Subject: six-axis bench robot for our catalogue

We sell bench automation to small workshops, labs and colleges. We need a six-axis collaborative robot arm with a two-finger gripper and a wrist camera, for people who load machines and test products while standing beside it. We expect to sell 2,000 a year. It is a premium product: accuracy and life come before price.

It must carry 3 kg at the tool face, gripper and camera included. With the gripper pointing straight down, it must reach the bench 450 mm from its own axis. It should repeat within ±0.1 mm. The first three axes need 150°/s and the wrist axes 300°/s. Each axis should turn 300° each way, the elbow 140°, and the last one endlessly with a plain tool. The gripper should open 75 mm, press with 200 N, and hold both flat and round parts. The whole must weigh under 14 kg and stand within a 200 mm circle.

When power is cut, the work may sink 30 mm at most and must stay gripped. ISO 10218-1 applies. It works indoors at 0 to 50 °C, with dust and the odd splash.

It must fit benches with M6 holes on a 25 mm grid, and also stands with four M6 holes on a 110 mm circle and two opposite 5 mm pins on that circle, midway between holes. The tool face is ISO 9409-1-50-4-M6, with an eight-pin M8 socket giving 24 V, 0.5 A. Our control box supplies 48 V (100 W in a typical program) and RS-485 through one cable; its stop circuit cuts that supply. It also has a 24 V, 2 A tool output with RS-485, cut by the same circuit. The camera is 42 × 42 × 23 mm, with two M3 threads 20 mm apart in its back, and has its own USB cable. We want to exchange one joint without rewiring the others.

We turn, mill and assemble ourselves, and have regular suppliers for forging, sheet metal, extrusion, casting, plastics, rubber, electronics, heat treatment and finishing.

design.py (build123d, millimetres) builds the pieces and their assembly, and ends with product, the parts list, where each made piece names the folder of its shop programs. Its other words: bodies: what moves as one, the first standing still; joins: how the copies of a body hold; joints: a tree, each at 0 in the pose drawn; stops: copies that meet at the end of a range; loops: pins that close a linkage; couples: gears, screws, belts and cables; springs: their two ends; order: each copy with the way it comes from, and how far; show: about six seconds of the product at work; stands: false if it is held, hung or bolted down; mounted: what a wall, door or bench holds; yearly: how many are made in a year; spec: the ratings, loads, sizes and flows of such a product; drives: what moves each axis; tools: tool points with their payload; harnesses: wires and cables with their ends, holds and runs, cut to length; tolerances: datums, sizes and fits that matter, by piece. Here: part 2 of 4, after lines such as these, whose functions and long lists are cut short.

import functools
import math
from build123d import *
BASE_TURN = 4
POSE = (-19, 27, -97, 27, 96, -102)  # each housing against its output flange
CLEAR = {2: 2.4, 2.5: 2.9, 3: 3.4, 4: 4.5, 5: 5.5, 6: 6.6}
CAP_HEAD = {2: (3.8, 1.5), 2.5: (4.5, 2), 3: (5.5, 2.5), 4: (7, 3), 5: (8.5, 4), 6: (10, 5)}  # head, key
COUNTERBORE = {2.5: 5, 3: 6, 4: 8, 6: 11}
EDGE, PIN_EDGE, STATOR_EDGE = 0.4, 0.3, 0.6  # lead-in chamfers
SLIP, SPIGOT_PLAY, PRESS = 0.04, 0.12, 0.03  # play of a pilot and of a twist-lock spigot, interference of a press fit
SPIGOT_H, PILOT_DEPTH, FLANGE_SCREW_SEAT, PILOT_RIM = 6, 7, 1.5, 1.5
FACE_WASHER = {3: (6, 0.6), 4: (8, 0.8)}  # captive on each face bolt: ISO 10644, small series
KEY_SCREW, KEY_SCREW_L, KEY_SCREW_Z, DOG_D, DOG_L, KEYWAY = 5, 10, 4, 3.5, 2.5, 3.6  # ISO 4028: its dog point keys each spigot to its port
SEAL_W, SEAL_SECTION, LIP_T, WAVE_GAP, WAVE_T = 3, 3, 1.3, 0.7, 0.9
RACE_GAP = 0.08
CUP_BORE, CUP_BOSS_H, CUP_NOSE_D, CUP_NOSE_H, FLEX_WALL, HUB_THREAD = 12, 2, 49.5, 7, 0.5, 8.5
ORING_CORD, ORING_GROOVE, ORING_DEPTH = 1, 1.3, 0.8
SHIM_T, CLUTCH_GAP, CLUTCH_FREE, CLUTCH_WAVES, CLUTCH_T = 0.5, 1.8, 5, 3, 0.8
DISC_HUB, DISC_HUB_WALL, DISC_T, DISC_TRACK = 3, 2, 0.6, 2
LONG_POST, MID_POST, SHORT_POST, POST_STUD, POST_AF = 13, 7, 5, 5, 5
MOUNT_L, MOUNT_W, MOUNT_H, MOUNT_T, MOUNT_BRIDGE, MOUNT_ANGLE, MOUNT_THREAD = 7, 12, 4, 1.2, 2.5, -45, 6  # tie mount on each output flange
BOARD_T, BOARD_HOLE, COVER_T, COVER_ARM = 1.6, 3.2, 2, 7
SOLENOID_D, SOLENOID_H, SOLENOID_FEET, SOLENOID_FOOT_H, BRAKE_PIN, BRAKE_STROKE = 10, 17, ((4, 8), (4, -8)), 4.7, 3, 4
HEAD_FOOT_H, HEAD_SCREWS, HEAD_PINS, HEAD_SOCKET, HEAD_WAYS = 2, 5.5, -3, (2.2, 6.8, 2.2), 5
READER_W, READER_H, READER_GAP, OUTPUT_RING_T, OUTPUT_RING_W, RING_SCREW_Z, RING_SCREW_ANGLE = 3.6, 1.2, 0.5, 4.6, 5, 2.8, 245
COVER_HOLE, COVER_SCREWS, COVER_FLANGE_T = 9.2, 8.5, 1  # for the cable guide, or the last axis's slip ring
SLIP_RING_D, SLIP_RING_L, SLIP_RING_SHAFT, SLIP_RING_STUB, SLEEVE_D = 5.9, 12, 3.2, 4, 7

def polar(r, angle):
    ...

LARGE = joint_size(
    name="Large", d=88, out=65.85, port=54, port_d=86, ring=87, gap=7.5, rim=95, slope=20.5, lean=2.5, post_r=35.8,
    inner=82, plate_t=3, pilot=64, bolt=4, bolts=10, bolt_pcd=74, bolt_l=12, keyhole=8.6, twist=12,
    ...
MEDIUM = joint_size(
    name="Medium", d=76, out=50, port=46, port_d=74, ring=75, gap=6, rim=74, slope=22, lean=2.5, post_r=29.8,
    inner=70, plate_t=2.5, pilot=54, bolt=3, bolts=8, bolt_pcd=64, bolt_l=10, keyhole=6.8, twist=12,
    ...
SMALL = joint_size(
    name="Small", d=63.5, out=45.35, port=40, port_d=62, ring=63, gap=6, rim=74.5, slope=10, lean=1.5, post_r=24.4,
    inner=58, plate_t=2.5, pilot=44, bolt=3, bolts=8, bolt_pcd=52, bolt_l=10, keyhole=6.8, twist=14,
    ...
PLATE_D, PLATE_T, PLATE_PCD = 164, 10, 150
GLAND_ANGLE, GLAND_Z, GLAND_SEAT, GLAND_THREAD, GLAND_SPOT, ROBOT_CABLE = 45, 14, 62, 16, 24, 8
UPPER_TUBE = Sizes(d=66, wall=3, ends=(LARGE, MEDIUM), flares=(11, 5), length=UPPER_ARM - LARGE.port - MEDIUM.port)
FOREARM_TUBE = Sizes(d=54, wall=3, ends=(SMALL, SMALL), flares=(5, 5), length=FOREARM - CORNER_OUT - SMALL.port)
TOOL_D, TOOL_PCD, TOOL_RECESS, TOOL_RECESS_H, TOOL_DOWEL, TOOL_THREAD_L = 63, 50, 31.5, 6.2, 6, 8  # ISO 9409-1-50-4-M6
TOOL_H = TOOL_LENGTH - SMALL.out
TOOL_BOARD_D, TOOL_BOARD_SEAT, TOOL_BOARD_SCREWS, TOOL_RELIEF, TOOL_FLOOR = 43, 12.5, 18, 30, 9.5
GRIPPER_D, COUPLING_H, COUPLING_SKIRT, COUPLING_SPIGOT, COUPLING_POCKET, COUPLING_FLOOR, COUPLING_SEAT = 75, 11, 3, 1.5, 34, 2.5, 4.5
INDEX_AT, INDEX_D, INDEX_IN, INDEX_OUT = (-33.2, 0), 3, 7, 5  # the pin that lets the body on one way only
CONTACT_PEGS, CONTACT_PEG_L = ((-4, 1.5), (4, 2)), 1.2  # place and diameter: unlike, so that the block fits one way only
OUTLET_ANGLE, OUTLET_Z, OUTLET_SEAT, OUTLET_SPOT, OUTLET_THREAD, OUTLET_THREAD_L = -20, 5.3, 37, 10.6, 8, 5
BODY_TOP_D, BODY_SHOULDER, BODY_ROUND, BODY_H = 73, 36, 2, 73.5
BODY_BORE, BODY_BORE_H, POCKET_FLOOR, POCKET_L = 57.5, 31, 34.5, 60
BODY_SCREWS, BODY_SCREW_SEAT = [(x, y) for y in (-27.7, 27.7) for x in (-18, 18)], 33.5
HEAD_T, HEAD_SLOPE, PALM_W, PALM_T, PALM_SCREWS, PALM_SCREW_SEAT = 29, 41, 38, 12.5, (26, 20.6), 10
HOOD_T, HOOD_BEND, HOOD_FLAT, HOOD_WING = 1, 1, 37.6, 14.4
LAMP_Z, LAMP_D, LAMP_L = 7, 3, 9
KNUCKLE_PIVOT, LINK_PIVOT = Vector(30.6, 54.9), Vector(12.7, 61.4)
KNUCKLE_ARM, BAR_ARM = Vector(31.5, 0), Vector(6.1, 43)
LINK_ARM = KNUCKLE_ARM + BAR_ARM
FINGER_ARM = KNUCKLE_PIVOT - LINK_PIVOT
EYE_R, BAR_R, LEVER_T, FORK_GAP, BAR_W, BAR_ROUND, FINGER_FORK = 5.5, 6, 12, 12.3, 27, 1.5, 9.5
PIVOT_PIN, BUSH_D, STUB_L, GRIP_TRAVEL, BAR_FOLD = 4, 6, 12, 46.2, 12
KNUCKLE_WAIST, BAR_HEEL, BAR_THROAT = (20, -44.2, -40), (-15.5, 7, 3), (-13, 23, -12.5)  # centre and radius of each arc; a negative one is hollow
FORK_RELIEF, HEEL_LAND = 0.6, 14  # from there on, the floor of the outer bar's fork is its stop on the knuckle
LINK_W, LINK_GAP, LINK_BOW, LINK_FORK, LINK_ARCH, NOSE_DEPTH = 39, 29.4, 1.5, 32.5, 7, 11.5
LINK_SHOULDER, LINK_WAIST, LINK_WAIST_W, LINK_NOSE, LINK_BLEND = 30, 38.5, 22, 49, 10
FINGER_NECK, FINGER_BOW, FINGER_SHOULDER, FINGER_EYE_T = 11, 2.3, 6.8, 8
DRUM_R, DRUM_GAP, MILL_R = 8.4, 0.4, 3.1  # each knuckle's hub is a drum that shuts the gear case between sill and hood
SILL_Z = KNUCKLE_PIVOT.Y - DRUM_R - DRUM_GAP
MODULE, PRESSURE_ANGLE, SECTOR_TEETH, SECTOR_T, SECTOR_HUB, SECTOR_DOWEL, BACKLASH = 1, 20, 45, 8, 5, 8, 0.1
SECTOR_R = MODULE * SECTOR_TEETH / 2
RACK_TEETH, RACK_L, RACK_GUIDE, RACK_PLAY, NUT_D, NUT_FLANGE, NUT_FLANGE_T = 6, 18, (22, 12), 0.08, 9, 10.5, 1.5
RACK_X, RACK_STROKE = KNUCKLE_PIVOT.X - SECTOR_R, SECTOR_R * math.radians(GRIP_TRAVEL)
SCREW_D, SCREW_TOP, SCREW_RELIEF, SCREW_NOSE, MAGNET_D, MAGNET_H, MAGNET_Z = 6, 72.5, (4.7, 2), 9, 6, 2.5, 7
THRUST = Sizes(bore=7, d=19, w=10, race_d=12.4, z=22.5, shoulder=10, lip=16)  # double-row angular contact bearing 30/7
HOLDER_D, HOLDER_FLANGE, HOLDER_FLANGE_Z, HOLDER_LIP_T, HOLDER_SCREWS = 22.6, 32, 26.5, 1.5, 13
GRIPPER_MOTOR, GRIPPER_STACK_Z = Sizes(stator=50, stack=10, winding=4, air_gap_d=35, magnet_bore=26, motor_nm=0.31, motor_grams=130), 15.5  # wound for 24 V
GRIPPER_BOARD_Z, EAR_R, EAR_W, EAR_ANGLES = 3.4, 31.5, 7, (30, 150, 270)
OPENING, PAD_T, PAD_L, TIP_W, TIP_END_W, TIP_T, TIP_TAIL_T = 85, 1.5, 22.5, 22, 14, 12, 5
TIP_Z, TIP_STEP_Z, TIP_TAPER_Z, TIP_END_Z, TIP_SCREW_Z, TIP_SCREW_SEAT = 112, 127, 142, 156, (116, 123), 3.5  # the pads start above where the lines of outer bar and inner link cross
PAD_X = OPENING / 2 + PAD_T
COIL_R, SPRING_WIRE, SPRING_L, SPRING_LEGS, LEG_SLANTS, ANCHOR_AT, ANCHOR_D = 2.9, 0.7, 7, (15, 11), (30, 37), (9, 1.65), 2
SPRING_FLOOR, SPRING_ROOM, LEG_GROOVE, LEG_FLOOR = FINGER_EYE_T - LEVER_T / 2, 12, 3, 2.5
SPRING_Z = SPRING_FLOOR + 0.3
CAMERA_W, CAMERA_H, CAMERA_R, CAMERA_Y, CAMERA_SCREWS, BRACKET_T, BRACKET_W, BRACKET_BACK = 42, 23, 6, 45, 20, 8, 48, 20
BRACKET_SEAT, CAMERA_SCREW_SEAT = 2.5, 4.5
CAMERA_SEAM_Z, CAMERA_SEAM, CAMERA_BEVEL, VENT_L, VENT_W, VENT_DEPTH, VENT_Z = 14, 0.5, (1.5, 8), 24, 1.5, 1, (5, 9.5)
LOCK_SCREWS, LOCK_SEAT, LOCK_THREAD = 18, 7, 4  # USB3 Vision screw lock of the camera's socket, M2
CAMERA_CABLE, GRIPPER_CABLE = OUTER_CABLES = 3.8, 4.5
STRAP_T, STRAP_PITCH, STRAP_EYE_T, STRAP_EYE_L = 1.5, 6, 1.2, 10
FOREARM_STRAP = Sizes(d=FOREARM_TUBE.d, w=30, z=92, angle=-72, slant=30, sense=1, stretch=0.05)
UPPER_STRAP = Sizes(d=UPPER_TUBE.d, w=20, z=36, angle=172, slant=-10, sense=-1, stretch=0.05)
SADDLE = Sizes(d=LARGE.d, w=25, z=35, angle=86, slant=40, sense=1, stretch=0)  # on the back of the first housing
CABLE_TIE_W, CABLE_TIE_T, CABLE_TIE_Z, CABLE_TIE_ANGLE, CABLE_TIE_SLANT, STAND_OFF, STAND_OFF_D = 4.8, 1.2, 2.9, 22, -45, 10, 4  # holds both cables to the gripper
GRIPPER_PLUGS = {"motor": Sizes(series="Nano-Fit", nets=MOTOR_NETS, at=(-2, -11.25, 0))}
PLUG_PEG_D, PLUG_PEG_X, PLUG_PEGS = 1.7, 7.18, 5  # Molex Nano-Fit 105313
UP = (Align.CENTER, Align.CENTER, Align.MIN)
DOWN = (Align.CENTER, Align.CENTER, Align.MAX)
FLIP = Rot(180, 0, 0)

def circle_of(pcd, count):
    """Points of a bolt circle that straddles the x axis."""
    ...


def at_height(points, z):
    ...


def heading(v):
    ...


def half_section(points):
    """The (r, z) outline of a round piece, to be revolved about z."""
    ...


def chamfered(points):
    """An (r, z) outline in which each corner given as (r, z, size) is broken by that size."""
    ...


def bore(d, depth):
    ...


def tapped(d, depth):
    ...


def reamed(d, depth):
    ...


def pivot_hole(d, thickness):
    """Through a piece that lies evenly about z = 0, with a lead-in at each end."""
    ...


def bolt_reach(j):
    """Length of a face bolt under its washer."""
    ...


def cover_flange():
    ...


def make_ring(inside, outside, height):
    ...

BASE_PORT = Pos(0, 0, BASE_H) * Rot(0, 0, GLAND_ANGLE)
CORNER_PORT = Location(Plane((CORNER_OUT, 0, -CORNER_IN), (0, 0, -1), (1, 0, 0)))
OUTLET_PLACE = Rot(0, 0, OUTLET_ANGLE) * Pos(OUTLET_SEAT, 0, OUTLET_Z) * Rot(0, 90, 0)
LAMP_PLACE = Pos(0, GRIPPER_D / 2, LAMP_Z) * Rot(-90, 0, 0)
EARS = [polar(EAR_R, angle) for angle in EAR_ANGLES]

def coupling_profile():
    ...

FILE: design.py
def make_coupling():
    """Fits over an ISO 9409-1-50-4-M6 tool face."""
    with BuildPart() as coupling:
        revolve(half_section(coupling_profile()), Axis.Z)
        with Locations(*at_height(circle_of(TOOL_PCD, 4), COUPLING_SEAT)):
            bore(CLEAR[6], COUPLING_SEAT)
            Cylinder(COUNTERBORE[6] / 2, COUPLING_H, align=UP, mode=Mode.SUBTRACT)
        with Locations(Pos(0, TOOL_PCD / 2, COUPLING_H + COUPLING_SPIGOT)):
            bore(TOOL_DOWEL - 0.02, COUPLING_H + COUPLING_SPIGOT)
        with Locations(*at_height(BODY_SCREWS, COUPLING_H)):
            tapped(4, 7.6)
        with Locations((*INDEX_AT, COUPLING_H)):
            reamed(INDEX_D - 0.02, INDEX_IN)
        for y, d in CONTACT_PEGS:
            with Locations((0, y, COUPLING_FLOOR)):
                bore(d, CONTACT_PEG_L + 0.3)
        with Locations(OUTLET_PLACE):
            Cylinder(OUTLET_SPOT / 2, 2, align=UP, mode=Mode.SUBTRACT)
            tapped(OUTLET_THREAD, OUTLET_THREAD_L + 2)
            bore(GRIPPER_CABLE + 0.5, OUTLET_SEAT - COUPLING_POCKET / 2 + 2)
    return coupling.part


def body_profile():
    r, stator, low, high = BODY_TOP_D / 2, GRIPPER_MOTOR.stator / 2, GRIPPER_STACK_Z, GRIPPER_STACK_Z + GRIPPER_MOTOR.stack
    return chamfered([(BODY_BORE / 2, 0, EDGE), (GRIPPER_D / 2, 0, 0.3), (GRIPPER_D / 2, 12), (r, BODY_SHOULDER - BODY_ROUND), (r, BODY_H), (0, BODY_H),
                      (0, POCKET_FLOOR + 0.5), (THRUST.lip / 2, POCKET_FLOOR + 0.5), (THRUST.lip / 2, THRUST.z + THRUST.w), (THRUST.d / 2, THRUST.z + THRUST.w), (THRUST.d / 2, BODY_BORE_H, 0.3),
                      (stator - 1, BODY_BORE_H), (stator - 1, high), (stator + 0.025, high), (stator + 0.025, low, EDGE), (BODY_BORE / 2, low)])


def gear_pocket():
    with BuildSketch() as pocket:
        SlotOverall(POCKET_L, FORK_GAP)
    return pocket.sketch


def rack_guide(play=0.0):
    with BuildSketch() as guide:
        SlotOverall(RACK_GUIDE[0] - play, RACK_GUIDE[1] - play, rotation=90)
    return guide.sketch


def make_gripper_body():
    with BuildPart() as body:
        revolve(half_section(body_profile()), Axis.Z)
        with Locations(*[(0, side * (HEAD_T + GRIPPER_D) / 2, BODY_SHOULDER) for side in (-1, 1)]):
            Box(2 * GRIPPER_D, GRIPPER_D, BODY_H, align=UP, mode=Mode.SUBTRACT)
        with Locations((0, 0, SILL_Z)):
            Box(2 * GRIPPER_D, FORK_GAP, BODY_H, align=UP, mode=Mode.SUBTRACT)
        for pocket in (gear_pocket(), rack_guide()):
            extrude(Pos(0, 0, POCKET_FLOOR) * pocket, BODY_H, dir=(0, 0, 1), mode=Mode.SUBTRACT)
        with BuildSketch(Plane.XZ):  # the head slopes from the palm to the knuckles
            with Locations(Pos(PALM_W / 2, BODY_H) * Rot(0, 0, -HEAD_SLOPE)):
                Rectangle(GRIPPER_D / 2, GRIPPER_D / 4, align=Align.MIN)
            mirror(about=Plane.YZ)
        extrude(amount=HEAD_T, both=True, mode=Mode.SUBTRACT)
        for pivot, d in ((KNUCKLE_PIVOT, PIVOT_PIN - 0.02), (LINK_PIVOT, BUSH_D)):
            with Locations(*[Pos(side * pivot.X, 0, pivot.Y) * Rot(90, 0, 0) for side in (-1, 1)]):
                pivot_hole(d, HEAD_T)
        with Locations(*at_height(BODY_SCREWS, BODY_SHOULDER)):
            bore(CLEAR[4], BODY_SHOULDER)
        with Locations(*at_height(BODY_SCREWS[:2], BODY_SHOULDER)):
            bore(COUNTERBORE[4], BODY_SHOULDER - BODY_SCREW_SEAT)
        with Locations((0, 0, POCKET_FLOOR)), PolarLocations(HOLDER_SCREWS, 2):
            bore(CLEAR[3], POCKET_FLOOR - BODY_BORE_H)
        with Locations((0, 0, BODY_H)), GridLocations(*PALM_SCREWS, 2, 2):
            tapped(2.5, 6)
        for angle in EAR_ANGLES:  # seats of the board
            extrude(ear(angle, EAR_W + 1), GRIPPER_BOARD_Z + BOARD_T, dir=(0, 0, 1), mode=Mode.SUBTRACT)
        with Locations(*[Pos(*p, GRIPPER_BOARD_Z + BOARD_T) * FLIP for p in EARS]):
            tapped(2.5, 5.2)
        with Locations(Pos(*INDEX_AT) * FLIP):
            reamed(INDEX_D + 0.1, INDEX_OUT + 1)
        with Locations(LAMP_PLACE):
            bore(LAMP_D, 10)
    return body.part


def ear(angle, width):
    with BuildSketch() as slot:
        SlotCenterPoint(polar(EAR_R - 4, angle), polar(EAR_R, angle), width)
    return slot.sketch


def make_hood():
    """Roofs the gear case from drum to drum. The rack's top meets it 0.5 past open, as the stop for homing."""
    centre = Vector(HOOD_FLAT / 2, -HOOD_BEND)
    inner, outer = (centre + Vector(polar(r, 90 - HEAD_SLOPE)) for r in (HOOD_BEND, HOOD_BEND + HOOD_T))
    wing = Vector(polar(HOOD_WING, -HEAD_SLOPE))
    with BuildPart() as hood:
        with BuildSketch(Plane.XZ):
            with BuildLine():
                Polyline((HOOD_FLAT / 2, 0), (0, 0), (0, HOOD_T), (HOOD_FLAT / 2, HOOD_T))
                for r in (HOOD_BEND, HOOD_BEND + HOOD_T):
                    CenterArc(centre, r, 90 - HEAD_SLOPE, HEAD_SLOPE)
                Polyline(inner, inner + wing, outer + wing, outer)
            make_face()
        extrude(amount=HEAD_T / 2, both=True)
        mirror(about=Plane.YZ)
        with GridLocations(*PALM_SCREWS, 2, 2):
            Hole(CLEAR[2.5] / 2)
    return hood.part


def make_palm():
    with BuildPart() as palm:
        with BuildSketch():
            RectangleRounded(PALM_W, HEAD_T, 2)
        extrude(amount=PALM_T)
        chamfer(palm.edges().group_by(Axis.Z)[-1], EDGE)
        with Locations((0, 0, PALM_T)), GridLocations(*PALM_SCREWS, 2, 2):
            bore(CLEAR[2.5], PALM_T)
            bore(COUNTERBORE[2.5], PALM_T - PALM_SCREW_SEAT)
    return palm.part


SCREW_THREAD_Z = THRUST.z + THRUST.w - 0.2


def lead_screw_profile():
    """From the encoder magnet's nose, over the motor's hub and the bearing seat, to the M6 x 1 thread, which locks itself."""
    pocket, hub, journal = (MAGNET_D + 0.05) / 2, (GRIPPER_MOTOR.magnet_bore - SLIP) / 2, (THRUST.bore + 0.005) / 2
    collar, hub_top, relief = GRIPPER_STACK_Z - 1.2, THRUST.z - HOLDER_LIP_T - 0.8, SCREW_THREAD_Z - SCREW_RELIEF[1]
    return chamfered([(0, MAGNET_Z + MAGNET_H), (pocket, MAGNET_Z + MAGNET_H), (pocket, MAGNET_Z), (SCREW_NOSE / 2, MAGNET_Z, 0.3), (SCREW_NOSE / 2, collar), (hub + 1, collar),
                      (hub + 1, GRIPPER_STACK_Z), (hub, GRIPPER_STACK_Z), (hub, hub_top, EDGE), (THRUST.shoulder / 2, hub_top), (THRUST.shoulder / 2, THRUST.z), (journal, THRUST.z),
                      (journal, relief, 0.3), (SCREW_RELIEF[0] / 2, relief), (SCREW_RELIEF[0] / 2, SCREW_THREAD_Z), (SCREW_D / 2, SCREW_THREAD_Z), (SCREW_D / 2, SCREW_TOP, 0.7), (0, SCREW_TOP)])


def holder_profile():
    """Its two screws squeeze the bearing's outer ring against the body."""
    foot, top = THRUST.z - HOLDER_LIP_T, BODY_BORE_H - 0.1
    return chamfered([(THRUST.lip / 2, foot), (HOLDER_D / 2, foot, 0.3), (HOLDER_D / 2, HOLDER_FLANGE_Z), (HOLDER_FLANGE / 2, HOLDER_FLANGE_Z), (HOLDER_FLANGE / 2, top, 0.3),
                      (THRUST.d / 2, top, 0.3), (THRUST.d / 2, THRUST.z), (THRUST.lip / 2, THRUST.z)])


def lead_nut_profile():
    top, seat = RACK_L / 2, (NUT_D + PRESS) / 2
    return chamfered([(SCREW_D / 2, -top), (seat, -top, 0.3), (seat, top - NUT_FLANGE_T), (NUT_FLANGE / 2, top - NUT_FLANGE_T), (NUT_FLANGE / 2, top), (SCREW_D / 2, top)])


def make_turned(profile):
    with BuildPart() as piece:
        revolve(half_section(profile), Axis.Z)
    return piece.part


def make_lead_screw():
    return make_turned(lead_screw_profile())


def make_lead_nut():
    return make_turned(lead_nut_profile())


def make_bearing_holder():
    with BuildPart() as holder:
        revolve(half_section(holder_profile()), Axis.Z)
        with PolarLocations(HOLDER_SCREWS, 2):
            Hole(1.5)
    return holder.part


def round_inside_corners(outline):
    """As the cutter leaves them."""
    return offset(offset(outline.sketch, MILL_R, mode=Mode.PRIVATE), -MILL_R, mode=Mode.PRIVATE)


def rack_outline():
    guide = rack_guide(RACK_PLAY)
    with BuildSketch() as outline:
        add(guide)
        Rectangle(2 * (RACK_X + MODULE), SECTOR_T)
    return round_inside_corners(outline)


def make_rack():
    """Toothed on both sides; its round ends run in the body."""
    slope = math.tan(math.radians(PRESSURE_ANGLE))
    half_gap = lambda height: math.pi * MODULE / 4 + height * slope
    with BuildPart() as rack:
        extrude(rack_outline(), RACK_L / 2, both=True)
        with BuildSketch(Plane.XZ):
            with GridLocations(0, math.pi * MODULE, 1, RACK_TEETH + 1):
                Polygon(*[(RACK_X + h * MODULE, side * half_gap(h * MODULE)) for h, side in ((-1.25, -1), (1.25, -1), (1.25, 1), (-1.25, 1))], align=None)
            mirror(about=Plane.YZ)
        extrude(amount=RACK_GUIDE[0], both=True, dir=(0, 1, 0), mode=Mode.SUBTRACT)
        with Locations((0, 0, RACK_L / 2)):
            bore(NUT_D, RACK_L)
            bore(NUT_FLANGE + 0.2, NUT_FLANGE_T)
    return rack.part


SECTOR_DOWEL_AT = KNUCKLE_ARM.normalized() * SECTOR_DOWEL
SECTOR_GAPS = [180 - GRIP_TRAVEL / 2 + (k - (RACK_TEETH + 1) / 2) * 360 / SECTOR_TEETH for k in range(RACK_TEETH + 2)]


def sector_outline():
    with BuildSketch() as outline:
        with BuildLine():
            rim = CenterArc((0, 0), SECTOR_R + MODULE, SECTOR_GAPS[0], SECTOR_GAPS[-1] - SECTOR_GAPS[0])
            Polyline(rim @ 1, (0, 0), rim @ 0)
        make_face()
        Circle(DRUM_R)
        SlotCenterPoint(SECTOR_DOWEL_AT / 2, SECTOR_DOWEL_AT, 2 * SECTOR_HUB)
    return round_inside_corners(outline)


def tooth_gap():
    """One involute gap of the sector, about the x axis."""
    pressure = math.radians(PRESSURE_ANGLE)
    involute = lambda angle: math.tan(angle) - angle
    half = lambda r: math.degrees((math.pi * MODULE / 2 + BACKLASH) / (2 * SECTOR_R) - involute(pressure) + involute(math.acos(SECTOR_R * math.cos(pressure) / r)))
    radii = (SECTOR_R - 1.25 * MODULE, SECTOR_R, SECTOR_R + 1.1 * MODULE)
    with BuildSketch() as gap:
        with BuildLine():
            a, b = [ThreePointArc(*[polar(r, side * half(r)) for r in radii]) for side in (-1, 1)]
            Line(a @ 0, b @ 0)
            Line(a @ 1, b @ 1)
        make_face()
    return gap.sketch.face()


def make_sector():
    """The full grip puts 600 N on a tooth: 900 MPa on its hardened flank and 190 MPa in its root."""
    gap = tooth_gap()
    with BuildPart() as sector:
        extrude(sector_outline(), SECTOR_T / 2, both=True)
        for angle in SECTOR_GAPS:
            extrude(Rot(0, 0, angle) * gap, SECTOR_T, both=True, mode=Mode.SUBTRACT)
        pivot_hole(BUSH_D, SECTOR_T)
        with Locations(SECTOR_DOWEL_AT):
            pivot_hole(2.98, SECTOR_T)
    return sector.part


KNUCKLE_SLOT = SECTOR_DOWEL + SECTOR_HUB + 0.5


def arc_outline(*arcs):
    """Arcs (x, y, radius), anticlockwise and joined by their tangents; a negative radius is hollow."""
    tangents = []
    for (*a, ra), (*b, rb) in zip(arcs, arcs[1:] + arcs[:1]):
        across = Vector(b) - Vector(a)
        outward = Vector(polar(1, heading(across) - math.degrees(math.acos((ra - rb) / across.length))))
        tangents.append((Vector(a) + outward * ra, Vector(b) + outward * rb))
    with BuildSketch() as outline:
        with BuildLine():
            for (start, end), (onward, _) in zip(tangents, tangents[1:] + tangents[:1]):
                Line(start, end)
                TangentArc(end, onward, tangent=end - start)
        make_face()
    return outline.sketch


def knuckle_outline():
    """Its back sweeps from the drum to the eye; the straight flank carries the outer bar's heel."""
    root = math.sqrt((DRUM_R + MILL_R) ** 2 - (EYE_R + MILL_R) ** 2) + 0.1
    return arc_outline((0, 0, DRUM_R), KNUCKLE_WAIST, (KNUCKLE_ARM.length, 0, EYE_R), (root, EYE_R + MILL_R, -MILL_R))


def make_knuckle():
    """Levers have their first pivot on the z axis."""
    with BuildPart() as knuckle:
        extrude(knuckle_outline(), LEVER_T / 2, both=True)
        Box(2 * KNUCKLE_SLOT, 3 * DRUM_R, SECTOR_T + 0.1, mode=Mode.SUBTRACT)
        with Locations((0, 0), (KNUCKLE_ARM.length, 0)):
            pivot_hole(BUSH_D, LEVER_T)
        with Locations((SECTOR_DOWEL, 0)):
            pivot_hole(2.98, LEVER_T)
    return knuckle.part


BAR_WEB = (EYE_R, BAR_ARM.Y - FINGER_FORK)


def bar_outline():
    """A straight back, a head that reaches over the knuckle, and a hollow throat."""
    return arc_outline((0, 0, BAR_R), (BAR_ARM.X, BAR_ARM.Y, BAR_R), BAR_THROAT, BAR_HEEL)


def fork_relief():
    with BuildSketch() as relief:
        RectangleRounded(2 * HEEL_LAND, FORK_GAP, MILL_R)
    return relief.sketch


def make_outer_bar():
    """It lies as in the open gripper. Between its cheeks the heel bears on the knuckle's flank, 14 to 18 from the pin."""
    reach, relief = BAR_ARM.length, Plane.XZ.offset(-BAR_WEB[0]) * fork_relief()
    with BuildPart() as bar:
        extrude(bar_outline(), BAR_W / 2, both=True)
        fillet(bar.edges().filter_by(Plane.XY), BAR_ROUND)
        with Locations((0, BAR_WEB[0] - reach / 2), (0, BAR_WEB[1] + reach / 2)):
            Box(reach, reach, FORK_GAP, mode=Mode.SUBTRACT)
        extrude(relief, FORK_RELIEF, dir=(0, 1, 0), mode=Mode.SUBTRACT)
        with Locations((0, 0), BAR_ARM):
            pivot_hole(PIVOT_PIN - 0.02, BAR_W)
    return bar.part


NOSE_FORK = (-FORK_GAP / 2, SPRING_Z + SPRING_L + 0.3)
LEG_SEAT = Vector(LINK_ARM.length - SPRING_LEGS[0] - 2, LEG_FLOOR, NOSE_FORK[1] - LEG_GROOVE / 2)


def link_outline():
    """From the side: bowed toward the work."""
    with BuildSketch() as outline:
        with BuildLine(mode=Mode.PRIVATE):
            bow = ThreePointArc((0, 0), (LINK_ARM.length / 2, LINK_BOW), (LINK_ARM.length, 0))
        SlotArc(bow, 2 * EYE_R)
    return outline.sketch


def link_plan():
    """From the work: an arch over the palm, a waist, and a narrow fork for the finger and its spring."""
    foot, nose = -EYE_R - 1, LINK_ARM.length + EYE_R + 1
    side = [(foot, LINK_W / 2), (LINK_SHOULDER, LINK_W / 2), (LINK_WAIST, LINK_WAIST_W / 2), (LINK_NOSE, BAR_W / 2), (nose, BAR_W / 2)]
    with BuildSketch() as plan:
        Polygon(*[(x, -y) for x, y in side], *reversed(side), align=None)
        fillet(plan.vertices().filter_by_position(Axis.X, 0, LINK_ARM.length), LINK_BLEND)
        RectangleRounded(2 * LINK_FORK, LINK_GAP, LINK_ARCH, mode=Mode.SUBTRACT)
        with Locations((LINK_ARM.length + NOSE_DEPTH, sum(NOSE_FORK) / 2)):
            RectangleRounded(4 * NOSE_DEPTH, NOSE_FORK[1] - NOSE_FORK[0], MILL_R, mode=Mode.SUBTRACT)
    return plan.sketch


def make_inner_link():
    plan = Plane.XZ * link_plan()
    with BuildPart() as link:
        extrude(link_outline(), LINK_W / 2, both=True)
        extrude(plan, 2 * EYE_R, both=True, mode=Mode.INTERSECT)
        with BuildSketch(Plane.XZ.offset(-LEG_SEAT.Y)):  # for the spring's leg
            SlotCenterPoint((LINK_ARM.length - EYE_R, LEG_SEAT.Z), (LEG_SEAT.X, LEG_SEAT.Z), LEG_GROOVE)
        extrude(amount=EYE_R, dir=(0, 1, 0), mode=Mode.SUBTRACT)
        pivot_hole(PIVOT_PIN - 0.02, LINK_W)
        with Locations((LINK_ARM.length, 0)):
            pivot_hole(PIVOT_PIN - 0.02, BAR_W)
    return link.part


FINGER_PIVOT = LINK_PIVOT + LINK_ARM
FINGER_FACE = PAD_X + TIP_TAIL_T - FINGER_PIVOT.X
ALONG_EYES = Rot(0, 0, heading(FINGER_ARM))
ANCHOR = (ALONG_EYES * Pos(*ANCHOR_AT)).position


def finger_outline():
    top, back = TIP_STEP_Z - FINGER_PIVOT.Y - 0.2, PAD_X + TIP_T - FINGER_PIVOT.X
    with BuildSketch() as outline:
        with BuildLine():
            Polyline((back, top), (FINGER_FACE, top), (FINGER_FACE, 0), (FINGER_NECK, 0))
            SagittaArc((back, top), (FINGER_NECK, 0), FINGER_BOW)
        make_face()
        SlotCenterPoint(FINGER_ARM / 2, FINGER_ARM, 2 * EYE_R)
        fillet([outline.vertices().sort_by_distance(corner)[0] for corner in ((FINGER_FACE, EYE_R, 0), (FINGER_NECK, 0, 0))], MILL_R)
    return outline.sketch


def spring_room():
    with BuildSketch() as room:
        with Locations(ALONG_EYES * Pos(SPRING_ROOM, FINGER_SHOULDER)):
            RectangleRounded(SPRING_ROOM + 2 * EYE_R, FINGER_SHOULDER + 2 * EYE_R, MILL_R, align=Align.MAX)
    return room.sketch


def make_finger():
    """As wide as its tip, with a tongue for the two forks; the spring lies beside the inner eye."""
    room = Pos(0, 0, SPRING_FLOOR) * spring_room()
    with BuildPart() as finger:
        extrude(finger_outline(), TIP_W / 2, both=True)
        with Locations(*[ALONG_EYES * Pos(0, 0, side * (LEVER_T + TIP_W) / 2) for side in (-1, 1)]):
            Box(4 * FINGER_ARM.length, 2 * FINGER_SHOULDER, TIP_W, mode=Mode.SUBTRACT)
        extrude(room, LEVER_T, dir=(0, 0, 1), mode=Mode.SUBTRACT)
        with Locations(FINGER_ARM):
            pivot_hole(BUSH_D, LEVER_T)
        with Locations((0, 0, SPRING_FLOOR - FINGER_EYE_T / 2)):
            pivot_hole(BUSH_D, FINGER_EYE_T)
        with Locations(ANCHOR):
            Hole((ANCHOR_D + SLIP) / 2)
        with Locations(*[Pos(FINGER_FACE + TIP_SCREW_SEAT, z - FINGER_PIVOT.Y) * Rot(0, 90, 0) for z in TIP_SCREW_Z]):
            bore(CLEAR[3], TIP_SCREW_SEAT)
            Cylinder(COUNTERBORE[3] / 2, 20, align=UP, mode=Mode.SUBTRACT)
    return finger.part


def tip_outline(start=TIP_Z):
    """The gripping face, lying along x."""
    return [(start - TIP_Z, -TIP_W / 2), (TIP_TAPER_Z - TIP_Z, -TIP_W / 2), (TIP_END_Z - TIP_Z, -TIP_END_W / 2),
            (TIP_END_Z - TIP_Z, TIP_END_W / 2), (TIP_TAPER_Z - TIP_Z, TIP_W / 2), (start - TIP_Z, TIP_W / 2)]


TIP_SIDE = [(0, 0), (TIP_END_Z - TIP_Z, 0), (TIP_END_Z - TIP_Z, 2), (TIP_STEP_Z - TIP_Z + 2, TIP_T), (TIP_STEP_Z - TIP_Z, TIP_T), (TIP_STEP_Z - TIP_Z, TIP_TAIL_T), (0, TIP_TAIL_T)]


def make_fingertip():
    with BuildPart() as tip:
        with BuildSketch():
            Polygon(*tip_outline(), align=None)
        extrude(amount=TIP_T)
        with BuildSketch(Plane.XZ):
            Polygon(*TIP_SIDE, align=None)
        extrude(amount=TIP_W, both=True, mode=Mode.INTERSECT)
        with Locations(*[(z - TIP_Z, 0, TIP_TAIL_T) for z in TIP_SCREW_Z]):
            bore(3, TIP_TAIL_T)
    return tip.part


def make_finger_pad():
    with BuildPart() as pad:
        with BuildSketch() as outline:
            Polygon(*tip_outline(TIP_END_Z - PAD_L), align=None)
            fillet(outline.vertices(), 1)
        extrude(amount=PAD_T)
    return pad.part


def bracket_outline():
    front = CAMERA_Y + CAMERA_W / 2
    with BuildSketch() as outline:
        Polygon((-BRACKET_W / 2, BRACKET_BACK), (BRACKET_W / 2, BRACKET_BACK), (CAMERA_W / 2, front), (-CAMERA_W / 2, front), align=None)
        fillet(outline.vertices(), CAMERA_R)
    return outline.sketch


def make_camera_bracket():
    with BuildPart() as bracket:
        extrude(bracket_outline(), BRACKET_T)
        chamfer(bracket.edges().group_by(Axis.Z)[-1], EDGE)
        with Locations(*at_height(BODY_SCREWS[2:], BRACKET_T)):
            bore(CLEAR[4], BRACKET_T)
            bore(COUNTERBORE[4], BRACKET_T - BRACKET_SEAT)
        with Locations(Pos(0, CAMERA_Y) * FLIP), GridLocations(CAMERA_SCREWS, 0, 2, 1):
            bore(CLEAR[3], BRACKET_T)
            bore(COUNTERBORE[3], BRACKET_T - CAMERA_SCREW_SEAT)
    return bracket.part


def make_tool_board():
    with BuildPart() as board:
        Cylinder(TOOL_BOARD_D / 2, BOARD_T, align=UP)
        with PolarLocations(TOOL_BOARD_SCREWS, 2):
            Hole(2.7 / 2)
    return board.part


def make_gripper_board():
    ears, (x, y, _) = [ear(angle, EAR_W) for angle in EAR_ANGLES], GRIPPER_PLUGS["motor"].at
    with BuildPart() as board:
        with BuildSketch() as outline:
            Circle(BODY_BORE / 2 - 0.45)
            add(ears)
            fillet([v for v in outline.vertices() if math.hypot(v.X, v.Y) < BODY_BORE / 2 and abs(v.Y) > 0.1], 1)
            with Locations(*EARS):
                Circle(2.7 / 2, mode=Mode.SUBTRACT)
            with Locations((x + PLUG_PEG_X, y)), GridLocations(0, PLUG_PEGS, 1, 2):
                Circle(PLUG_PEG_D / 2, mode=Mode.SUBTRACT)
        extrude(amount=BOARD_T)
    return board.part


# ================================================================ bought parts
def make_cap_screw(d, length):
    head, key = CAP_HEAD[d]
    with BuildPart() as screw:
        revolve(half_section(chamfered([(0, -length), (d / 2, -length, 0.12 * d), (d / 2, 0), (head / 2, 0), (head / 2, d, 0.1 * d), (0, d)])), Axis.Z)
        with BuildSketch(Plane.XY.offset(d)):
            RegularPolygon(key / 2, 6, major_radius=False)
        extrude(amount=-0.55 * d, mode=Mode.SUBTRACT)
    return screw.part


def make_button_screw(length):
    """ISO 7380 M3."""
    with BuildPart() as screw:
        with BuildSketch(Plane.XZ):
            with BuildLine():
                Polyline((1.2, 1.65), (0, 1.65), (0, -length), (1.15, -length), (1.5, 0.35 - length), (1.5, 0), (2.85, 0), (2.85, 0.25))
                RadiusArc((2.85, 0.25), (1.2, 1.65), -3)
            make_face()
        revolve(axis=Axis.Z)
        with BuildSketch(Plane.XY.offset(1.65)):
            RegularPolygon(1, 6, major_radius=False)
        extrude(amount=-1, mode=Mode.SUBTRACT)
    return screw.part


def make_face_bolt(j):
    """Hexagon bolt with a hardened washer that is captive under its head."""
    (flats, head), (washer_d, washer_t) = {3: (5.5, 2), 4: (7, 2.8)}[j.bolt], FACE_WASHER[j.bolt]
    with BuildPart() as bolt:
        Cylinder(washer_d / 2, washer_t, align=UP)
        with BuildSketch(Plane.XY.offset(washer_t)):
            RegularPolygon(flats / 2, 6, major_radius=False)
        extrude(amount=head)
        Cylinder(j.bolt / 2, bolt_reach(j), align=DOWN)
    return bolt.part


def make_key_screw():
    """ISO 4028 M5, with its dog point."""
    shoulder = DOG_L - KEY_SCREW_L
    with BuildPart() as screw:
        revolve(half_section(chamfered([(0, -KEY_SCREW_L), (DOG_D / 2, -KEY_SCREW_L, 0.2), (DOG_D / 2, shoulder), (KEY_SCREW / 2, shoulder), (KEY_SCREW / 2, 0, 0.5), (0, 0)])), Axis.Z)
        with BuildSketch():
            RegularPolygon(1.25, 6, major_radius=False)
        extrude(amount=-3, mode=Mode.SUBTRACT)
    return screw.part


def make_bush(length):
    with BuildPart() as bush:
        Cylinder((BUSH_D + PRESS) / 2, length, align=UP)
        chamfer(bush.edges().filter_by(GeomType.CIRCLE), PIN_EDGE)
        Hole((PIVOT_PIN + SLIP) / 2)
    return bush.part


def make_thin_nut():
    """ISO 4035 M6."""
    with BuildPart() as nut:
        with BuildSketch():
            RegularPolygon(5, 6, major_radius=False)
        extrude(amount=3)
        Hole(3)
    return nut.part


def make_set_screw(length):
    """ISO 4026 M2."""
    with BuildPart() as screw:
        Cylinder(1, length, align=DOWN)
        with BuildSketch():
            RegularPolygon(0.45, 6, major_radius=False)
        extrude(amount=-0.8, mode=Mode.SUBTRACT)
    return screw.part

def make_pin(d, length):
    with BuildPart() as pin:
        Cylinder(d / 2, length, align=UP)
        chamfer(pin.edges().filter_by(GeomType.CIRCLE), 0.1 * d)
    return pin.part


def post_thread(length):
    return min(length - 0.7, 6)


def make_standoff(length):
    with BuildPart() as post:
        with BuildSketch():
            RegularPolygon(POST_AF / 2, 6, major_radius=False, rotation=30)
        extrude(amount=length)
        Cylinder(1.5, POST_STUD, align=DOWN)
        with Locations((0, 0, length)):
            bore(3, post_thread(length))
    return post.part


def make_tie_mount():
    """A bridge on each side of its screw."""
    with BuildPart() as mount:
        Box(MOUNT_L, MOUNT_W, MOUNT_H, align=UP)
        fillet(mount.edges().filter_by(Axis.Y).group_by(Axis.Z)[-1], 1)
        with Locations((0, 0, MOUNT_T)):
            Box(MOUNT_L, MOUNT_W - 2 * MOUNT_BRIDGE, MOUNT_H, align=UP, mode=Mode.SUBTRACT)
            Box(MOUNT_L - 2 * MOUNT_T, MOUNT_W, MOUNT_H - 2 * MOUNT_T, align=UP, mode=Mode.SUBTRACT)
        Hole(BOARD_HOLE / 2)
    return mount.part


def make_oring(d):
    with BuildPart() as ring:
        Torus((d + ORING_CORD) / 2, ORING_CORD / 2)
    return ring.part


def make_shaft_seal(d):
    r, out = d / 2, d / 2 + SEAL_SECTION + 0.05
    with BuildPart() as seal:
        revolve(half_section([(r + 1, 0), (out, 0), (out, SEAL_W), (r + 1, SEAL_W), (r - 0.1, 2), (r - 0.1, 1.5)]), Axis.Z)
    return seal.part


def make_bearing_inner(bore_d, race_d, width):
    with BuildPart() as ring:  # the row of balls is drawn as a ridge
        revolve(half_section(chamfered([(bore_d / 2, 0, 0.25), *raceway(race_d, width), (bore_d / 2, width, 0.25)])), Axis.Z)
    return ring.part


def make_bearing_outer(outside, race_d, width):
    with BuildPart() as ring:
        revolve(half_section(chamfered([(outside / 2, 0, 0.3), *raceway(race_d + RACE_GAP, width), (outside / 2, width, 0.3)])), Axis.Z)
    return ring.part


def make_miniature_inner(bore_d, outside, width):
    return make_bearing_inner(bore_d, (bore_d + outside) / 2 - 0.5, width)


def make_miniature_outer(bore_d, outside, width):
    return make_bearing_outer(outside, (bore_d + outside) / 2 - 0.5, width)


def raceway(d, width):
    ridge = min(0.8, 0.04 * d)
    return [(d / 2, 0), (d / 2, width / 2 - ridge), (d / 2 + ridge, width / 2), (d / 2, width / 2 + ridge), (d / 2, width)]


def make_clutch_spring(j):
    """Three turns, crest to crest, drawn as one band at its fitted height."""
    inside, outside, height = j.journal / 2 + 0.25, j.shim_d / 2 - 0.5, CLUTCH_GAP + 0.4
    with BuildPart() as spring:
        for flank in range(2 * CLUTCH_WAVES):
            for k in range(5):
                phase = 180 * (flank + k / 4)
                with BuildSketch(Plane.XZ.rotated((0, 0, phase / CLUTCH_WAVES))):
                    with Locations(((inside + outside) / 2, CLUTCH_GAP / 2 + polar((height - CLUTCH_T) / 2, phase)[0])):
                        Rectangle(outside - inside, CLUTCH_T)
            loft()
    return spring.part


def make_circlip(j):
    r = j.clip_groove / 2
    with BuildPart() as clip:
        with BuildSketch():
            with Locations((-0.4, 0)):
                Circle(r + 1.8)
            with Locations((r + 1.4, 2.2), (r + 1.4, -2.2)):
                Circle(1.6)
                Circle(0.8, mode=Mode.SUBTRACT)
            Circle(r, mode=Mode.SUBTRACT)
            with Locations((r, 0)):
                Rectangle(8, 1.4, mode=Mode.SUBTRACT)
        extrude(amount=j.clip_t)
    return clip.part


def oring_groove(d):
    with BuildSketch() as groove:
        Circle((d + ORING_CORD + ORING_GROOVE) / 2)
        Circle((d + ORING_CORD - ORING_GROOVE) / 2, mode=Mode.SUBTRACT)
    return groove.sketch


def make_circular_spline(j):
    d, screws, screw = (j.gear_d, circle_of(j.gear_pcd, j.gear_screws), j.gear_screw) if j.cup else (j.hub_d, circle_of(j.hub_pcd, j.hub_screws), j.hub_screw)
    with BuildPart() as spline:  # its 202 fine teeth are drawn as a smooth bore
        Cylinder((d - SLIP / 2) / 2, j.spline_w, align=UP)
        chamfer(spline.edges().filter_by(GeomType.CIRCLE), 0.3)
        Hole(j.teeth_d / 2 + 0.05)
        with Locations(*screws):
            Hole(CLEAR[screw] / 2)
        extrude(oring_groove(j.orings[0]), ORING_DEPTH, mode=Mode.SUBTRACT)
    return spline.part


def make_flexspline(j):
    r, low, wall, out = j.teeth_d / 2, j.cam_z - j.flex_z, FLEX_WALL, (j.gear_d - SLIP / 2) / 2
    with BuildPart() as hat:  # its 200 fine teeth are drawn as a smooth band
        revolve(half_section([(r - wall, low), (r, low), (r, j.brim - 1), (j.race / 2 + 0.3, j.brim - 1), (j.race / 2 + 0.3, 0), (out, 0), (out, j.brim),
                              (j.race / 2, j.brim), (j.race / 2, j.brim - wall), (r - wall, j.brim - wall)]), Axis.Z)
        with Locations(*circle_of(j.gear_pcd, j.gear_screws)):
            Hole(CLEAR[j.gear_screw] / 2)
        extrude(Pos(0, 0, j.brim) * oring_groove(j.orings[1]), -ORING_DEPTH, mode=Mode.SUBTRACT)
    return hat.part


def make_cup_flexspline(j):
    r, top, boss, wall = j.teeth_d / 2, j.cup - 1, j.hub_pcd / 2, FLEX_WALL
    with BuildPart() as cup:  # its 200 fine teeth are drawn as a smooth band
        revolve(half_section([(CUP_BORE / 2, 0), (boss, 0), (boss, 1), (r, 1), (r, top), (r - wall, top), (r - wall, 1 + wall), (CUP_BORE / 2, 1 + wall)]), Axis.Z)
    return cup.part


def make_wave_generator(j):
    r, w = j.teeth_d / 2 - 0.55, j.spline_w - 0.5
    with BuildPart() as cam:  # the cam's ovality of a few tenths is not drawn
        revolve(half_section([(j.cam_bore / 2, 0), (r - 3, 0), (r - 3, 1), (r - 1, 1), (r - 1, 0), (r, 0), (r, w), (r - 1, w), (r - 1, w - 1), (r - 3, w - 1), (r - 3, w),
                              (j.cam_bore / 2 + 2, w), (j.cam_bore / 2 + 2, w + 1), (j.cam_bore / 2, w + 1)]), Axis.Z)
    return cam.part


def roller_track(r, middle):
    """The crossed rollers are drawn as a ridge."""
    return [(r, middle - 2), (r + 2, middle), (r, middle + 2)]


def make_output_bearing_inner(j):
    """The cup gear's ring has a boss for the output flange; the hat gear's has a rim that centres the circular spline."""
    r, pilot = j.race / 2 - 0.05, j.hub_d / 2
    if j.cup:
        foot = [(CUP_BORE / 2, 0), (pilot - SLIP / 4, 0, 0.3), (pilot - SLIP / 4, CUP_BOSS_H), (r, CUP_BOSS_H)]
    else:
        foot = [(j.teeth_d / 2 + 1, 0), (pilot, 0), (pilot, -PILOT_RIM, 0.3), (r, -PILOT_RIM)]
    with BuildPart() as ring:
        revolve(half_section(chamfered([*foot, *roller_track(r, j.cross_w / 2 + 0.5), (r, j.cross_w), (foot[0][0], j.cross_w)])), Axis.Z)
        with Locations(*[Pos(*p) * FLIP for p in circle_of(j.hub_pcd, j.hub_screws)]):
            bore(j.hub_screw, HUB_THREAD)
        if j.cup:
            extrude(oring_groove(j.orings[1]), ORING_DEPTH, mode=Mode.SUBTRACT)
    return ring.part


def make_output_bearing_outer(j):
    r, out, low = j.race / 2, (j.gear_d - SLIP / 2) / 2, j.gear_screw_z - j.cross_z
    if j.cup:
        top, clear = j.cross_w + j.cup - j.spline_w, j.teeth_d / 2 + 1
        outline = [(r, CUP_BOSS_H), (CUP_NOSE_D / 2, CUP_BOSS_H), (CUP_NOSE_D / 2, low), (out, low), (out, top), (clear, top), (clear, j.cross_w), (r, j.cross_w)]
    else:
        outline = [(r, low), (out, low), (out, low + j.cross_w), (r, low + j.cross_w)]
    with BuildPart() as ring:
        revolve(half_section(outline + roller_track(r, j.cross_w / 2 + 0.5)[::-1]), Axis.Z)
        with Locations(*circle_of(j.gear_pcd, j.gear_screws)):
            Hole(CLEAR[j.gear_screw] / 2)
    return ring.part


def make_windings(j):
    """The end turns of the eighteen coils on one face of the stack."""
    inside, outside = j.air_gap_d / 2 + 0.8, j.stator / 2 - 2
    with BuildPart() as windings:
        Cylinder(outside, j.winding, align=UP)
        Hole(inside)
        with Locations((0, 0, 1)), PolarLocations((inside + outside) / 2, 18, 10):
            Box(outside - inside + 1, 0.8, j.winding, align=UP, mode=Mode.SUBTRACT)
    return windings.part


def make_solenoid():
    with BuildPart() as frame:
        with BuildSketch(Plane.XY.offset(3.2)):
            for foot in SOLENOID_FEET:
                SlotCenterPoint(Vector(foot) / 2, foot, 5)
        extrude(amount=SOLENOID_FOOT_H - 3.2)
        with Locations((0, 0, 3.2)):
            Cylinder(SOLENOID_D / 2, SOLENOID_H - 3.2, align=UP)
        with Locations(*SOLENOID_FEET):
            Cylinder(2.3, 3.2, align=UP)
            Hole(CLEAR[2] / 2)
        Hole(BRAKE_PIN / 2 + 0.04)
        with Locations((0, 0, SOLENOID_H - 1)):
            bore(4.8, 5)
        with Locations((0, 0, SOLENOID_H - 6)):
            bore(6, BRAKE_STROKE + 2)
    return frame.part


def make_brake_pin():
    """Drawn pulled in: the brake is released."""
    with BuildPart() as pin:
        with Locations((0, 0, BRAKE_STROKE - 1)):
            Cylinder(BRAKE_PIN / 2, SOLENOID_H + 2, align=UP)
        with Locations((0, 0, SOLENOID_H - 6)):
            Cylinder(2.9, 2, align=DOWN)
    return pin.part


def disc_screw(j):
    return Pos(j.journal / 2 + DISC_HUB_WALL, 0, DISC_HUB / 2) * Rot(0, 90, 0)


def make_encoder_disc(j):
    """It rests on the shaft's end; its set screw is reached through the side port."""
    with BuildPart() as disc:
        add(make_ring(j.journal + 0.03, j.journal + 2 * DISC_HUB_WALL, DISC_HUB))
        with Locations((0, 0, DISC_HUB)):
            Cylinder(j.disc / 2, DISC_T, align=UP)
        Hole(j.journal / 2 - 1.1)
        with Locations(disc_screw(j)):
            bore(2, DISC_HUB_WALL + 1)
    return disc.part


def make_encoder_head(j):
    """A fork over the disc's rim, on a foot outside the star wheel's circle."""
    nose, disc = j.disc / 2 - DISC_TRACK - j.head_r, j.shaft_top - j.plate_top
    throat = nose + DISC_TRACK + 0.8
    with BuildPart() as head:
        with BuildSketch():
            SlotCenterToCenter(2 * HEAD_SCREWS, 4.6, rotation=90)
        extrude(amount=HEAD_FOOT_H)
        with BuildSketch(Plane.XZ):
            Polygon((-3, 0), (3, 0), (3, LONG_POST), (nose, LONG_POST), (nose, disc + DISC_T + 0.5), (throat, disc + DISC_T + 0.5), (throat, disc - 0.5),
                    (nose, disc - 0.5), (nose, disc - 3), (-3, disc - 3), align=None)
        extrude(amount=3.2, both=True)
        with Locations((0, HEAD_SCREWS), (0, -HEAD_SCREWS)):
            Hole(CLEAR[2] / 2)
        with Locations((HEAD_PINS, 0, LONG_POST - HEAD_SOCKET[2] - 0.3)):
            Box(HEAD_SOCKET[0] + 0.8, 8, 3, align=UP, mode=Mode.SUBTRACT)
            with GridLocations(0, 1.27, 1, HEAD_WAYS):
                Box(0.4, 0.4, HEAD_SOCKET[2], align=UP)
    return head.part


def make_encoder_socket():
    """Each way has a funnel that finds its pin."""
    with BuildPart() as socket:
        Box(*HEAD_SOCKET, align=DOWN)
        with Locations((0, 0, -HEAD_SOCKET[2])), GridLocations(0, 1.27, 1, HEAD_WAYS):
            Box(0.42, 0.42, HEAD_SOCKET[2], align=UP, mode=Mode.SUBTRACT)
            Cone(0.58, 0.1, 0.8, align=UP, mode=Mode.SUBTRACT)
    return socket.part


def ring_screw(j):
    return Pos(j.stem / 2 + OUTPUT_RING_W, 0, RING_SCREW_Z) * Rot(0, 90, 0)


def make_output_ring(j):
    with BuildPart() as ring:
        add(make_ring(j.stem + 0.01, j.stem + 2 * OUTPUT_RING_W, OUTPUT_RING_T))
        with Locations(ring_screw(j)):
            bore(2, OUTPUT_RING_W + 1)
    return ring.part


def make_block(length, width, height):
    with BuildPart() as block:
        Box(length, width, height, align=UP)
    return block.part


def make_slip_ring_stator():
    with BuildPart() as stator:
        extrude(cover_flange(), COVER_FLANGE_T)
        Cylinder(COVER_HOLE / 2 - 0.15, COVER_T, align=DOWN)
        Cylinder(SLIP_RING_D / 2, SLIP_RING_L, align=DOWN)
        with Locations(Pos(0, 0, -SLIP_RING_L) * FLIP):
            bore(SLIP_RING_SHAFT + 0.1, 9)
    return stator.part


def make_slip_ring_rotor():
    with BuildPart() as rotor:
        with Locations((0, 0, -SLIP_RING_STUB)):
            Cylinder(SLIP_RING_SHAFT / 2, SLIP_RING_STUB + 8.8, align=UP)
    return rotor.part


def make_gland():
    with BuildPart() as gland:
        with BuildSketch(Plane.XY, Plane.XY.offset(5), Plane.XY.offset(8)):
            RegularPolygon(9, 6, major_radius=False)
        extrude(amount=3)
        revolve(half_section([(0, -7), (GLAND_THREAD / 2, -7), (GLAND_THREAD / 2, 15), (5.5, 18), (0, 18)]), Axis.Z)
        Hole(ROBOT_CABLE / 2)
    return gland.part


def make_tool_socket():
    with BuildPart() as socket:
        with BuildSketch():
            RegularPolygon(5, 6, major_radius=False)
        extrude(amount=2.5)
        with Locations((0, 0, -6)):
            Cylinder(4, 15, align=UP)
        with Locations((0, 0, 9)):
            bore(5.8, 6)
        with Locations((0, 0, 3)), Locations((0, 0), *circle_of(3.8, 7)):
            Cylinder(0.3, 5, align=UP)
    return socket.part


def make_socket_cap():
    with BuildPart() as cap:
        revolve(half_section(chamfered([(4, 0), (5, 0), (5, 8, 0.8), (0, 8), (0, 7), (4, 7)])), Axis.Z)
    return cap.part


def make_contact_block():
    with BuildPart() as block:
        Box(6, 12, 8, align=UP)
        with GridLocations(0, 2.54, 1, 4):
            Cylinder(0.6, COUPLING_H + GRIPPER_BOARD_Z - COUPLING_FLOOR, align=UP)
        for y, d in CONTACT_PEGS:
            with Locations((0, y)):
                Cylinder(d / 2 - 0.04, CONTACT_PEG_L, align=DOWN)
    return block.part


def make_outlet_gland():
    r = OUTLET_THREAD / 2
    with BuildPart() as gland:
        with BuildSketch(Plane.XY.offset(1), Plane.XY.offset(5.5)):
            RegularPolygon(5.5, 6, major_radius=False, rotation=30)
        extrude(amount=3)
        revolve(half_section([(0, -OUTLET_THREAD_L), (r, -OUTLET_THREAD_L), (r, 0), (r + 1, 0), (r + 1, 1), (r, 1), (r, 8.5), (r + 1, 8.5), (r - 0.8, 12), (0, 12)]), Axis.Z)
        Hole(GRIPPER_CABLE / 2)
    return gland.part


LEG_ROOTS = (Rot(0, 0, heading(-LINK_ARM) - LEG_SLANTS[0]) * Pos(0, COIL_R, SPRING_L - 0.5), Rot(0, 0, heading(FINGER_ARM) + LEG_SLANTS[1]) * Pos(0, -COIL_R, 0.5))


def make_finger_spring():
    """A coil on the finger's pivot: one leg in the inner link's groove, one on the finger's anchor pin.
    The folding finger winds it tighter. The coils are drawn as a sleeve."""
    with BuildPart() as spring:
        Cylinder(COIL_R + SPRING_WIRE / 2 + 0.05, SPRING_L, align=UP)
        for root, length in zip(LEG_ROOTS, SPRING_LEGS):
            with Locations(root * Rot(0, 90, 0)):
                Cylinder(SPRING_WIRE / 2, length, align=UP)
        Hole(COIL_R - SPRING_WIRE / 2 - 0.05)
    return spring.part


def make_camera():
    """Its back lies on z = 0 and it looks along +z."""
    with BuildPart() as camera:
        with BuildSketch():
            RectangleRounded(CAMERA_W, CAMERA_W, CAMERA_R)
        extrude(amount=CAMERA_H)
        front = camera.faces().sort_by(Axis.Z)[-1]
        chamfer(front.edges(), *CAMERA_BEVEL, reference=front)
        with BuildSketch(Plane.XY.offset(CAMERA_SEAM_Z)):  # between case and front cover
            RectangleRounded(CAMERA_W, CAMERA_W, CAMERA_R)
            RectangleRounded(CAMERA_W - 2 * CAMERA_SEAM, CAMERA_W - 2 * CAMERA_SEAM, CAMERA_R - CAMERA_SEAM, mode=Mode.SUBTRACT)
        extrude(amount=CAMERA_SEAM, mode=Mode.SUBTRACT)
        with BuildSketch(Plane.YZ.offset(-CAMERA_W / 2)):
            with Locations(*[(0, z) for z in VENT_Z]):
                SlotOverall(VENT_L, VENT_W)
        extrude(amount=VENT_DEPTH, mode=Mode.SUBTRACT)
        with Locations((0, 0, CAMERA_H)), GridLocations(18, 0, 2, 1):
            bore(9, 1)
        with Locations(FLIP), GridLocations(CAMERA_SCREWS, 0, 2, 1):
            bore(3, 4.5)
        with Locations(CAMERA_PLUG):
            Box(10, 12.2, 2, mode=Mode.SUBTRACT)
            with Locations(*LOCK_PLACES):
                bore(2, LOCK_THREAD)
    return camera.part


CAMERA_PLUG, CAMERA_PLUG_L = Pos(CAMERA_W / 2, 4, 9), 18
LOCK_PLACES = [Pos(0, side * LOCK_SCREWS / 2) * Rot(0, 90, 0) for side in (-1, 1)]


def make_camera_plug():
    with BuildPart() as plug:
        with Locations((2, 0, 6)):
            Box(8, 18, 6 + CAMERA_PLUG_L, align=(Align.MIN, Align.CENTER, Align.MAX))
        fillet(plug.edges().filter_by(Axis.Z), 2)
        Box(9.6, 12.2, 2)
        with BuildSketch(Plane.YZ):
            SlotCenterToCenter(LOCK_SCREWS, 5.5)
        extrude(amount=LOCK_SEAT)
        with Locations(*LOCK_PLACES), Locations((0, 0, LOCK_SEAT)):
            bore(CLEAR[2], LOCK_SEAT)
            Cylinder(2.2, 4, align=UP, mode=Mode.SUBTRACT)
    return plug.part


def strap_eyes(strap):
    """Where the two outer cables cross a strap, each along its frame's z: square to the link, but for a slant toward the joint that they wind round."""
    return [Rot(-90 - strap.slant, 0, 0) * Pos(strap.d / 2 + STRAP_T + d / 2, side * STRAP_PITCH / 2) for d, side in zip(OUTER_CABLES, (-1, 1))]


def cable_eyes(eyes, wall, length):
    for grow, height, mode in ((wall, length, Mode.ADD), (0.05, 3 * length, Mode.SUBTRACT)):
        for eye, d in zip(eyes, OUTER_CABLES):
            with Locations(eye):
                Cylinder(d / 2 + grow, height, mode=mode)


def make_strap(strap):
    with BuildPart() as band:
        Cylinder(strap.d / 2 + STRAP_T, strap.w, rotation=(0, 0, 180))
        cable_eyes(strap_eyes(strap), STRAP_EYE_T, STRAP_EYE_L)
        Hole(strap.d / 2 - strap.stretch)
    return band.part


def make_cable_saddle():
    """Its foam tape follows the housing."""
    band = make_strap(SADDLE)
    with BuildPart() as saddle:
        with BuildSketch(Plane.YZ):
            RectangleRounded(SADDLE.w, SADDLE.w, 3)
        extrude(amount=SADDLE.d)
        add(band, mode=Mode.INTERSECT)
    return saddle.part


CABLE_TIE_EYES = [Pos(GRIPPER_D / 2 + STAND_OFF + CAMERA_CABLE / 2 + k * STRAP_PITCH, 0, 0) * Rot(CABLE_TIE_SLANT, 0, 0) for k in range(2)]


def make_stand_off_tie():
    """Drawn tight round the gripper's foot; its second loop grips both cables, keeps all pull off plug and gland and leads the slack behind the wrist."""
    with BuildPart() as band:
        Cylinder(GRIPPER_D / 2 + CABLE_TIE_T, CABLE_TIE_W, rotation=(0, 0, 180))
        Cylinder(STAND_OFF_D / 2, CABLE_TIE_EYES[0].position.X, rotation=(0, 90, 0), align=UP)
        cable_eyes(CABLE_TIE_EYES, CABLE_TIE_T, CABLE_TIE_W)
        Hole(GRIPPER_D / 2)
    return band.part


BASE = Pos(0, 0, PLATE_T) * Rot(0, 0, BASE_TURN)
FLANGE_1 = BASE * BASE_PORT
HOUSING_1 = FLANGE_1 * Rot(0, 0, POSE[0])
FLANGE_2 = HOUSING_1 * LARGE.port_place
HOUSING_2 = FLANGE_2 * Rot(0, 0, POSE[1])
UPPER_NEAR = HOUSING_2 * LARGE.port_place
UPPER_FAR = UPPER_NEAR * Pos(0, 0, UPPER_TUBE.length) * FLIP
HOUSING_3 = UPPER_FAR * MEDIUM.port_place.inverse()
FLANGE_3 = HOUSING_3 * Rot(0, 0, POSE[2])
FOREARM_NEAR = FLANGE_3 * CORNER_PORT
FOREARM_FAR = FOREARM_NEAR * Pos(0, 0, FOREARM_TUBE.length) * FLIP
HOUSING_4 = FOREARM_FAR * SMALL.port_place.inverse()
FLANGE_4 = HOUSING_4 * Rot(0, 0, POSE[3])
HOUSING_5 = FLANGE_4 * SMALL.port_place.inverse()
FLANGE_5 = HOUSING_5 * Rot(0, 0, POSE[4])
HOUSING_6 = FLANGE_5 * SMALL.port_place.inverse()
FLANGE_6 = HOUSING_6 * Rot(0, 0, POSE[5])
TOOL = FLANGE_6 * Pos(0, 0, -TOOL_H) * FLIP
GRIPPER = TOOL * Pos(0, 0, COUPLING_H)
CAMERA = GRIPPER * Pos(0, CAMERA_Y, BODY_SHOULDER + BRACKET_T)
CABLE_TIE = GRIPPER * Pos(0, 0, CABLE_TIE_Z) * Rot(0, 0, CABLE_TIE_ANGLE)
for strap, link in ((SADDLE, HOUSING_1), (UPPER_STRAP, UPPER_NEAR), (FOREARM_STRAP, FOREARM_NEAR)):
    strap.place = link * Pos(0, 0, strap.z) * Rot(0, 0, strap.angle)

PLACES, BODIES, JOINS, JOINTS, COUPLES, LOOPS, DRIVES, ORDER, AXES = {}, {"base": []}, [], [], [], [], [], [], []


def point(frame, *p):
    return list((frame * Pos(*p)).position)


def way(frame, *v):
    return list((frame * Pos(*v)).position - frame.position)


def put(piece, place, body, **joins):
    """Places one more copy of a piece on a body, with its joins, and gives the copy's name."""
    PLACES.setdefault(piece, []).append(place)
    copy = f"{piece}-{len(PLACES[piece])}"
    BODIES.setdefault(body, []).append(copy)
    JOINS.extend([copy, other, kind] for kind, other in joins.items())
    return copy


def step(copies, frame, side=1, travel=130):
    """A step of the order along a frame's z."""
    return {"put": [copies] if isinstance(copies, str) else list(copies), "from": way(frame, 0, 0, side), "travel": travel}


def group(name, steps):
    ORDER.append({"group": name, "steps": steps})
    return "@" + name


def joint(name, on, moves, frame, z=0, **more):
    JOINTS.append({"name": name, "type": "hinge", "on": on, "moves": moves, "at": point(frame, 0, 0, z), "axis": way(frame, 0, 0, 1), **more})


# ================================================================ the six joint modules
def cap_screw(d, length):
    """Grade 12.9. Like the face bolts, standoffs and set screws, each goes in with medium thread locker."""
    return f"Screw M{d}x{length}"
